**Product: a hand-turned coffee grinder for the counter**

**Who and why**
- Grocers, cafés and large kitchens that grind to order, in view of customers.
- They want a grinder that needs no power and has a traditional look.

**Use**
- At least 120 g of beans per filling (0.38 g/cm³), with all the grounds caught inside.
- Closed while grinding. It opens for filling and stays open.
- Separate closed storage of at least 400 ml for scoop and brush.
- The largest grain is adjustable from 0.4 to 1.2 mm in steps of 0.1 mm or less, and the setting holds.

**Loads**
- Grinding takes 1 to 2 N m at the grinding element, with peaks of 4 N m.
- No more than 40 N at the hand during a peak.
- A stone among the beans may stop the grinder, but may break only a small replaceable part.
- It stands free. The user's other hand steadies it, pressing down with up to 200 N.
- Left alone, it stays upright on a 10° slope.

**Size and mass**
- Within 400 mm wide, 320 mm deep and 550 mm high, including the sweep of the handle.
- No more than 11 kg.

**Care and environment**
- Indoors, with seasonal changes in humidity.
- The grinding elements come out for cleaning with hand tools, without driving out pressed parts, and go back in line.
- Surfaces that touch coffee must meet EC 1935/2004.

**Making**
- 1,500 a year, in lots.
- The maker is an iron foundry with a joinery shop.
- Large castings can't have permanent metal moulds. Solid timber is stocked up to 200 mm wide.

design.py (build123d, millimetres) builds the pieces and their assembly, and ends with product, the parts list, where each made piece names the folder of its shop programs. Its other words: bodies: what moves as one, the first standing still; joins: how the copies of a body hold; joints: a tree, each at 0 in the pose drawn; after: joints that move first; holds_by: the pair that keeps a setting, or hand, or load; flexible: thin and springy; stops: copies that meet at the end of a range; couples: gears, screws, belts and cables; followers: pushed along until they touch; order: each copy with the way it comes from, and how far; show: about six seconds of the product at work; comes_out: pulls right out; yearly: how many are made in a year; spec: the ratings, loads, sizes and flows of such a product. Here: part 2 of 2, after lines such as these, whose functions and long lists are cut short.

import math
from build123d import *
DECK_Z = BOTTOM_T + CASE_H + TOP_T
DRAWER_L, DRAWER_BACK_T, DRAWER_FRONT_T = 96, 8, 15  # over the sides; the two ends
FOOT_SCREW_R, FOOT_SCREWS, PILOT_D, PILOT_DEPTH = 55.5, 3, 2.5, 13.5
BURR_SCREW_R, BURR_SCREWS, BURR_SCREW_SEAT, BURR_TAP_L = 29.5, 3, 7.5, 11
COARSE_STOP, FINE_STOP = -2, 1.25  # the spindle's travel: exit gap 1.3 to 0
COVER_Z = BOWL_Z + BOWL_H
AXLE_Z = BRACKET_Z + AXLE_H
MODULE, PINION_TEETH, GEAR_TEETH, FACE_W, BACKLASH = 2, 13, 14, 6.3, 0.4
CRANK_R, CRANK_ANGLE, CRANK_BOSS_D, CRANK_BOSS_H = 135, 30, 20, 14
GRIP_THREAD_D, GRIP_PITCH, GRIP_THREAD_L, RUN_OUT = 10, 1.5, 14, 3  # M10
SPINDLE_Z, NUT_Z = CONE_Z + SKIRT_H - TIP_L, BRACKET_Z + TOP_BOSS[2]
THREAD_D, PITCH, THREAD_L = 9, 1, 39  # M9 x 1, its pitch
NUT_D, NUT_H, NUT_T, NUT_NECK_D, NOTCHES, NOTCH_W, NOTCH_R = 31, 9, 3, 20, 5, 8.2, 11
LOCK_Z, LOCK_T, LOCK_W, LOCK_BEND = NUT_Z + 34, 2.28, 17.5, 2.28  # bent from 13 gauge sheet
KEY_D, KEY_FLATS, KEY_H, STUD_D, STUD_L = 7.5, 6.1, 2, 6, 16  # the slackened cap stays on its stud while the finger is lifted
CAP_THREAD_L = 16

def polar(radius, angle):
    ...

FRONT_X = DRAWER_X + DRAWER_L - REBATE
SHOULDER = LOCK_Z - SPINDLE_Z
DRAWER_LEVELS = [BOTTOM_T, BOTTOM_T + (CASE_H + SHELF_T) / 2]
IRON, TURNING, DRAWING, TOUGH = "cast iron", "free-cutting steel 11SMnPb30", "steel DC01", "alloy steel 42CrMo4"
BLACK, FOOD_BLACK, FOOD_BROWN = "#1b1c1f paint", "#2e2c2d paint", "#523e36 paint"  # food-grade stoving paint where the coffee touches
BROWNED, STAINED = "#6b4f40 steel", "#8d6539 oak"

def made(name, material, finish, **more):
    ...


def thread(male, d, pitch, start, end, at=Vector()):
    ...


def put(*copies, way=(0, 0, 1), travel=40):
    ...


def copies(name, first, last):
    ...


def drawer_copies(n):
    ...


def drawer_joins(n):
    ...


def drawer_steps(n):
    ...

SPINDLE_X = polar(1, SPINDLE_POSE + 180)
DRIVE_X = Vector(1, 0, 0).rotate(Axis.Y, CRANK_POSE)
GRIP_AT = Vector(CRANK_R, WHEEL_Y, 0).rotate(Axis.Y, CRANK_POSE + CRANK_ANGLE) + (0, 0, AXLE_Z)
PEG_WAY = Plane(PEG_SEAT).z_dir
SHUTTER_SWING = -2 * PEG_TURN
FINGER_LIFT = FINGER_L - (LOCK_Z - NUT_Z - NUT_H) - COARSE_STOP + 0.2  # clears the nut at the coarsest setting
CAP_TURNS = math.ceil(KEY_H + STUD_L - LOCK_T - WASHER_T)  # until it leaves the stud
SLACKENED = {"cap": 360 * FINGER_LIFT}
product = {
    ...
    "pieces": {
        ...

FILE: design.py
        **made("Flywheel", IRON, BLACK, threads=[thread(False, GRIP_THREAD_D, GRIP_PITCH, CRANK_BOSS_H - RUN_OUT, CRANK_BOSS_H - GRIP_THREAD_L - 3, polar(CRANK_R, CRANK_ANGLE))]),
        **made("Grip pin", "cold-heading steel C10C", BROWNED, set=True, threads=[thread(True, GRIP_THREAD_D, GRIP_PITCH, 0.7 - RUN_OUT, -GRIP_THREAD_L)]),

        **made("Grip", "beech", "#a07c5e beech"),
        **made("Spindle", TOUGH, BROWNED, threads=[thread(True, THREAD_D, PITCH, SHOULDER - THREAD_L, SHOULDER), thread(True, STUD_D, 1, SHOULDER + KEY_H, SHOULDER + KEY_H + STUD_L)]),
        **made("Adjusting nut", TURNING, BROWNED, threads=[thread(False, THREAD_D, PITCH, 0, NUT_H)]),
        **made("Lock finger", "structural steel S355", BROWNED),
        **made("Ball cap", TURNING, BROWNED, threads=[thread(False, STUD_D, 1, 0, CAP_THREAD_L)]),
        "Dowel": {"bought": "wood dowel 8 x 30, beech", "material": "beech", "finish": "beech", "grams": 1},
        "Notice plate": {"bought": "engraved plate 46 x 20 x 1, stainless steel, PRESS DOWN HERE WHILE GRINDING", "material": "stainless steel 304", "finish": "stainless steel", "grams": 7.2},
        "Wood screw": {"bought": "slotted round head wood screw DIN 96 3.5 x 30, stainless A2, black oxide", "material": "stainless steel 304", "finish": "#2a2a2c stainless steel", "grams": 2.3, "threads": [thread(True, 3.5, -1.6, -12, -30)]},
        "Burr screw": {"bought": "ISO4762 M4x20", "finish": "stainless steel"},
        "Bracket bolt": {"bought": "ISO4017 M4x14", "finish": BROWNED},
        "Set screw": {"bought": "ISO4026 M6x8", "finish": "blackened steel"},
        "Key": {"bought": "parallel key DIN6885 A 3 x 3 x 16, steel C45", "material": "steel C45", "finish": "bright steel", "grams": 1.08},
        "Spring pin": {"bought": "slotted spring pin ISO 8752 4 x 16, heavy duty, stainless", "material": "stainless spring steel 301", "finish": "stainless steel", "grams": 0.94, "flexible": True},
        "Shear pin": {"bought": "slotted spring pin ISO 13337 3 x 20, light duty, 3.5 kN", "material": "spring steel", "finish": "oiled spring steel", "grams": 0.37, "flexible": True},
        "Locating pin": {"bought": "hardened dowel pin 4 m6 x 10, steel, ISO 8734", "material": "hardened steel, 60 HRC", "finish": "ground steel", "grams": 0.98},
        "Tip bush": {"bought": "flanged plain bush 8 x 10 x 10, flange 15, plastic, food grade", "material": "filled pa6 with solid lubricant", "finish": "white plastic", "grams": 0.55},
        "Washer": {"bought": "large washer ISO7093 M6, 18 x 1.6", "material": "steel", "finish": "blackened steel", "grams": 2.8},
        "Wave washer": {"bought": "wave spring washer for bearing 626, 18.6 x 15.3 x 0.25, 25 N", "material": "spring steel", "finish": "bright steel", "grams": 0.17, "flexible": True},
        "Circlip": {"bought": "shaft circlip DIN 471 15 x 1, groove 14.3 x 1.1", "material": "spring steel", "finish": "blackened spring steel", "grams": 0.72},
    },
    "bodies": {
        "frame": ["Bottom board-1"],
        "wheel": ["Flywheel-1", "Drive shaft-1", "Pinion-1", "Shear pin-1", "Set screw-1", "Grip pin-1"],
        "grip": ["Grip-1"],
        "gear": ["Bevel gear-1"],
        "spindle": ["Spindle-1", "Cone burr-1", "Spring pin-1", "Key-1"],
        "nut": ["Adjusting nut-1"],
        "lock": ["Lock finger-1", "Washer-1"],
        "cap": ["Ball cap-1"],
        "shutter": ["Shutter-1", "Shutter knob-1"],
        "spare drawer": drawer_copies(1),
        "grounds drawer": drawer_copies(2),
    },
    "joins": [
        *[[f"Dowel-{k + 1}", wood, "glue"] for k in range(8) for wood in (("Bottom board-1", "Top board-1")[k // 4], f"End block-{k // 2 % 2 + 1}")],
        *[[a, b, "glue"] for a in copies("End block", 1, 2) for b in ("Bottom board-1", "Top board-1", "Back wall-1", "Shelf-1")],
        ["Back wall-1", "Bottom board-1", "glue"], ["Back wall-1", "Top board-1", "glue"],
        ["Plinth-1", "Top board-1", "glue"], ["Notice plate-1", "Top board-1", "glue"],
        *drawer_joins(1), *drawer_joins(2),
        ["Shutter knob-1", "Shutter-1", "stake"],
        ["Circlip-1", "Pivot bush-1", "snap"],
        ["Grip pin-1", "Flywheel-1", "stake"],
        ["Tip bush-1", "Foot-1", "press"], *[[pin, "Bowl-1", "press"] for pin in copies("Locating pin", 1, 2)],
        # The slotted pins are about 0.5 larger before they are driven in, and are drawn as fitted
        ["Shear pin-1", "Pinion-1", "press"], ["Shear pin-1", "Drive shaft-1", "press"],
        ["Spring pin-1", "Cone burr-1", "press"], ["Spring pin-1", "Spindle-1", "press"],
    ],
    "joints": [
        {"name": "crank", "type": "hinge", "on": "frame", "moves": "wheel", "at": [0, 0, AXLE_Z], "axis": [0, -1, 0], "holds_by": "hand"},
        {"name": "grip", "type": "hinge", "on": "wheel", "moves": "grip", "at": GRIP_AT, "axis": [0, 1, 0]},
        {"name": "burr", "type": "hinge", "on": "frame", "moves": "gear", "at": [0, 0, AXLE_Z], "axis": [0, 0, -1]},
        {"name": "lift", "type": "slide", "on": "gear", "moves": "spindle", "at": [0, 0, AXLE_Z], "axis": [0, 0, 1], "range": [COARSE_STOP, FINE_STOP]},
        # The nut's range is that of the grind: turned further back, it only leaves its boss, and the cone rests on the tip bush
        {"name": "fineness", "type": "screw", "on": "spindle", "moves": "nut", "at": [0, 0, NUT_Z], "axis": [0, 0, -1], "pitch": PITCH, "range": [360 * COARSE_STOP / PITCH, 360 * FINE_STOP / PITCH],
         "after": {**SLACKENED, "lock": FINGER_LIFT}, "holds_by": ["Lock finger-1", "Adjusting nut-1"]},
        {"name": "cap", "type": "screw", "on": "spindle", "moves": "cap", "at": [0, 0, LOCK_Z], "axis": [0, 0, 1], "pitch": 1, "range": [0, 360 * CAP_TURNS], "comes_out": True},
        {"name": "lock", "type": "slide", "on": "spindle", "moves": "lock", "at": [0, 0, LOCK_Z], "axis": [0, 0, 1], "range": [0, FINGER_LIFT],
         "after": SLACKENED, "holds_by": "hand"},  # once the cap is slackened, the finger is lifted by hand and drops back
        {"name": "shutter", "type": "hinge", "on": "frame", "moves": "shutter", "at": [0, 0, COVER_Z], "axis": [0, 0, 1], "range": [0, SHUTTER_SWING], "holds_by": ["Wave washer-1", "Shutter-1"]},
        *[{"name": name, "type": "slide", "on": "frame", "moves": name, "at": [FRONT_X, 0, z], "axis": [1, 0, 0], "range": [0, DRAWER_L], "comes_out": True}
          for name, z in zip(("spare drawer", "grounds drawer"), DRAWER_LEVELS)],
    ],
    "couples": [
        {"follows": "burr", "drive": "crank", "ratio": PINION_TEETH / GEAR_TEETH, "between": ["Bevel gear-1", "Pinion-1"]},
    ],
    "followers": [{"joint": "lift", "between": ["Adjusting nut-1", "Bracket-1"], "toward": -1}],
    "stops": [
        {"joint": "lift", "at": COARSE_STOP, "between": ["Cone burr-1", "Tip bush-1"]},
        {"joint": "lift", "at": FINE_STOP, "between": ["Cone burr-1", "Ring burr-1"]},
        {"joint": "lock", "at": 0, "between": ["Lock finger-1", "Spindle-1"]},
        {"joint": "lock", "at": FINGER_LIFT, "between": ["Washer-1", "Ball cap-1"]},
        *[{"joint": "shutter", "at": at, "between": ["Shutter knob-1", "Cover-1"]} for at in (0, SHUTTER_SWING)],
        {"joint": "spare drawer", "at": 0, "between": ["Drawer back-1", "Back wall-1"]},
        {"joint": "grounds drawer", "at": 0, "between": ["Drawer back-2", "Back wall-1"]},
    ],

    "order": [
        {"put": ["Bottom board-1"]},
        put(*copies("Dowel", 1, 4)), put("End block-1", "End block-2"), put("Back wall-1", travel=140), put("Shelf-1", way=(1, 0, 0), travel=120),
        put(*copies("Dowel", 5, 8)), put("Top board-1"), put("Plinth-1", "Notice plate-1"),
        {"group": "foot", "steps": [put("Foot-1"), put("Tip bush-1")]}, put("@foot"), put(*copies("Wood screw", 1, FOOT_SCREWS)),
        {"group": "spindle", "steps": [put("Spindle-1"), put("Cone burr-1", way=(0, 0, -1), travel=50), put("Spring pin-1", way=SPINDLE_X), put("Key-1", way=SPINDLE_X)]},
        {"group": "bowl", "steps": [put("Bowl-1"), put(*copies("Locating pin", 1, 2))]},
        put("@spindle"), put("Ring burr-1", travel=260), put("@bowl", travel=240), put(*copies("Burr screw", 1, BURR_SCREWS), travel=80),
        {"group": "shutter", "steps": [put("Shutter-1"), put("Shutter knob-1", way=PEG_WAY)]},
        {"group": "cover", "steps": [put("Cover-1"), put("@shutter", way=-PEG_WAY), put("Pivot bush-1"), put("Wave washer-1", way=(0, 0, -1)), put("Circlip-1", way=(0, 0, -1))]},
        put("@cover", travel=180),
        {"group": "head", "steps": [put("Bracket-1"), put("Bevel gear-1", way=(1, 0, 0)), {"put": ["Pinion-1"], "path": [[0, 0, 5], [40, 0, 0]]},
                                    put("Drive shaft-1", way=(0, 1, 0), travel=90), put("Shear pin-1", way=DRIVE_X)]},  # over a hollow anvil under the pinion's hub
        put("@head", travel=180), put(*copies("Bracket bolt", 1, 4)),  # for cleaning, the head lifts off again as one, with the key turned to its slot
        put("Adjusting nut-1", travel=50), put("Lock finger-1", travel=55), put("Washer-1"), put("Ball cap-1"),
        put("Flywheel-1", way=(0, 1, 0), travel=50), put("Set screw-1", way=DRIVE_X),
        {"group": "grip", "steps": [put("Grip pin-1"), put("Grip-1", way=(0, -1, 0), travel=110)]}, put("@grip", way=(0, 1, 0)),
        *drawer_steps(1), *drawer_steps(2),
    ],
    "spec": {
        "grams": 10300,
        "work": [{"drive": "crank", "by": "hand", "out": "burr", "travel": 360 * PINION_TEETH / GEAR_TEETH, "newtons": 4000}],
        "loads": [{"on": "Top board-1", "newtons": 200, "way": [0, 0, -1], "at": [20, -100, DECK_Z]}],
    },
    "show": [
        {"move": {"shutter": SHUTTER_SWING}, "seconds": 0.8}, {"move": {"shutter": 0}, "seconds": 0.7},
        {"move": {"crank": 1440, "grip": 1440}, "seconds": 3.5, "steady": True},
        {"move": {"grounds drawer": 65}, "seconds": 1},
    ],
}
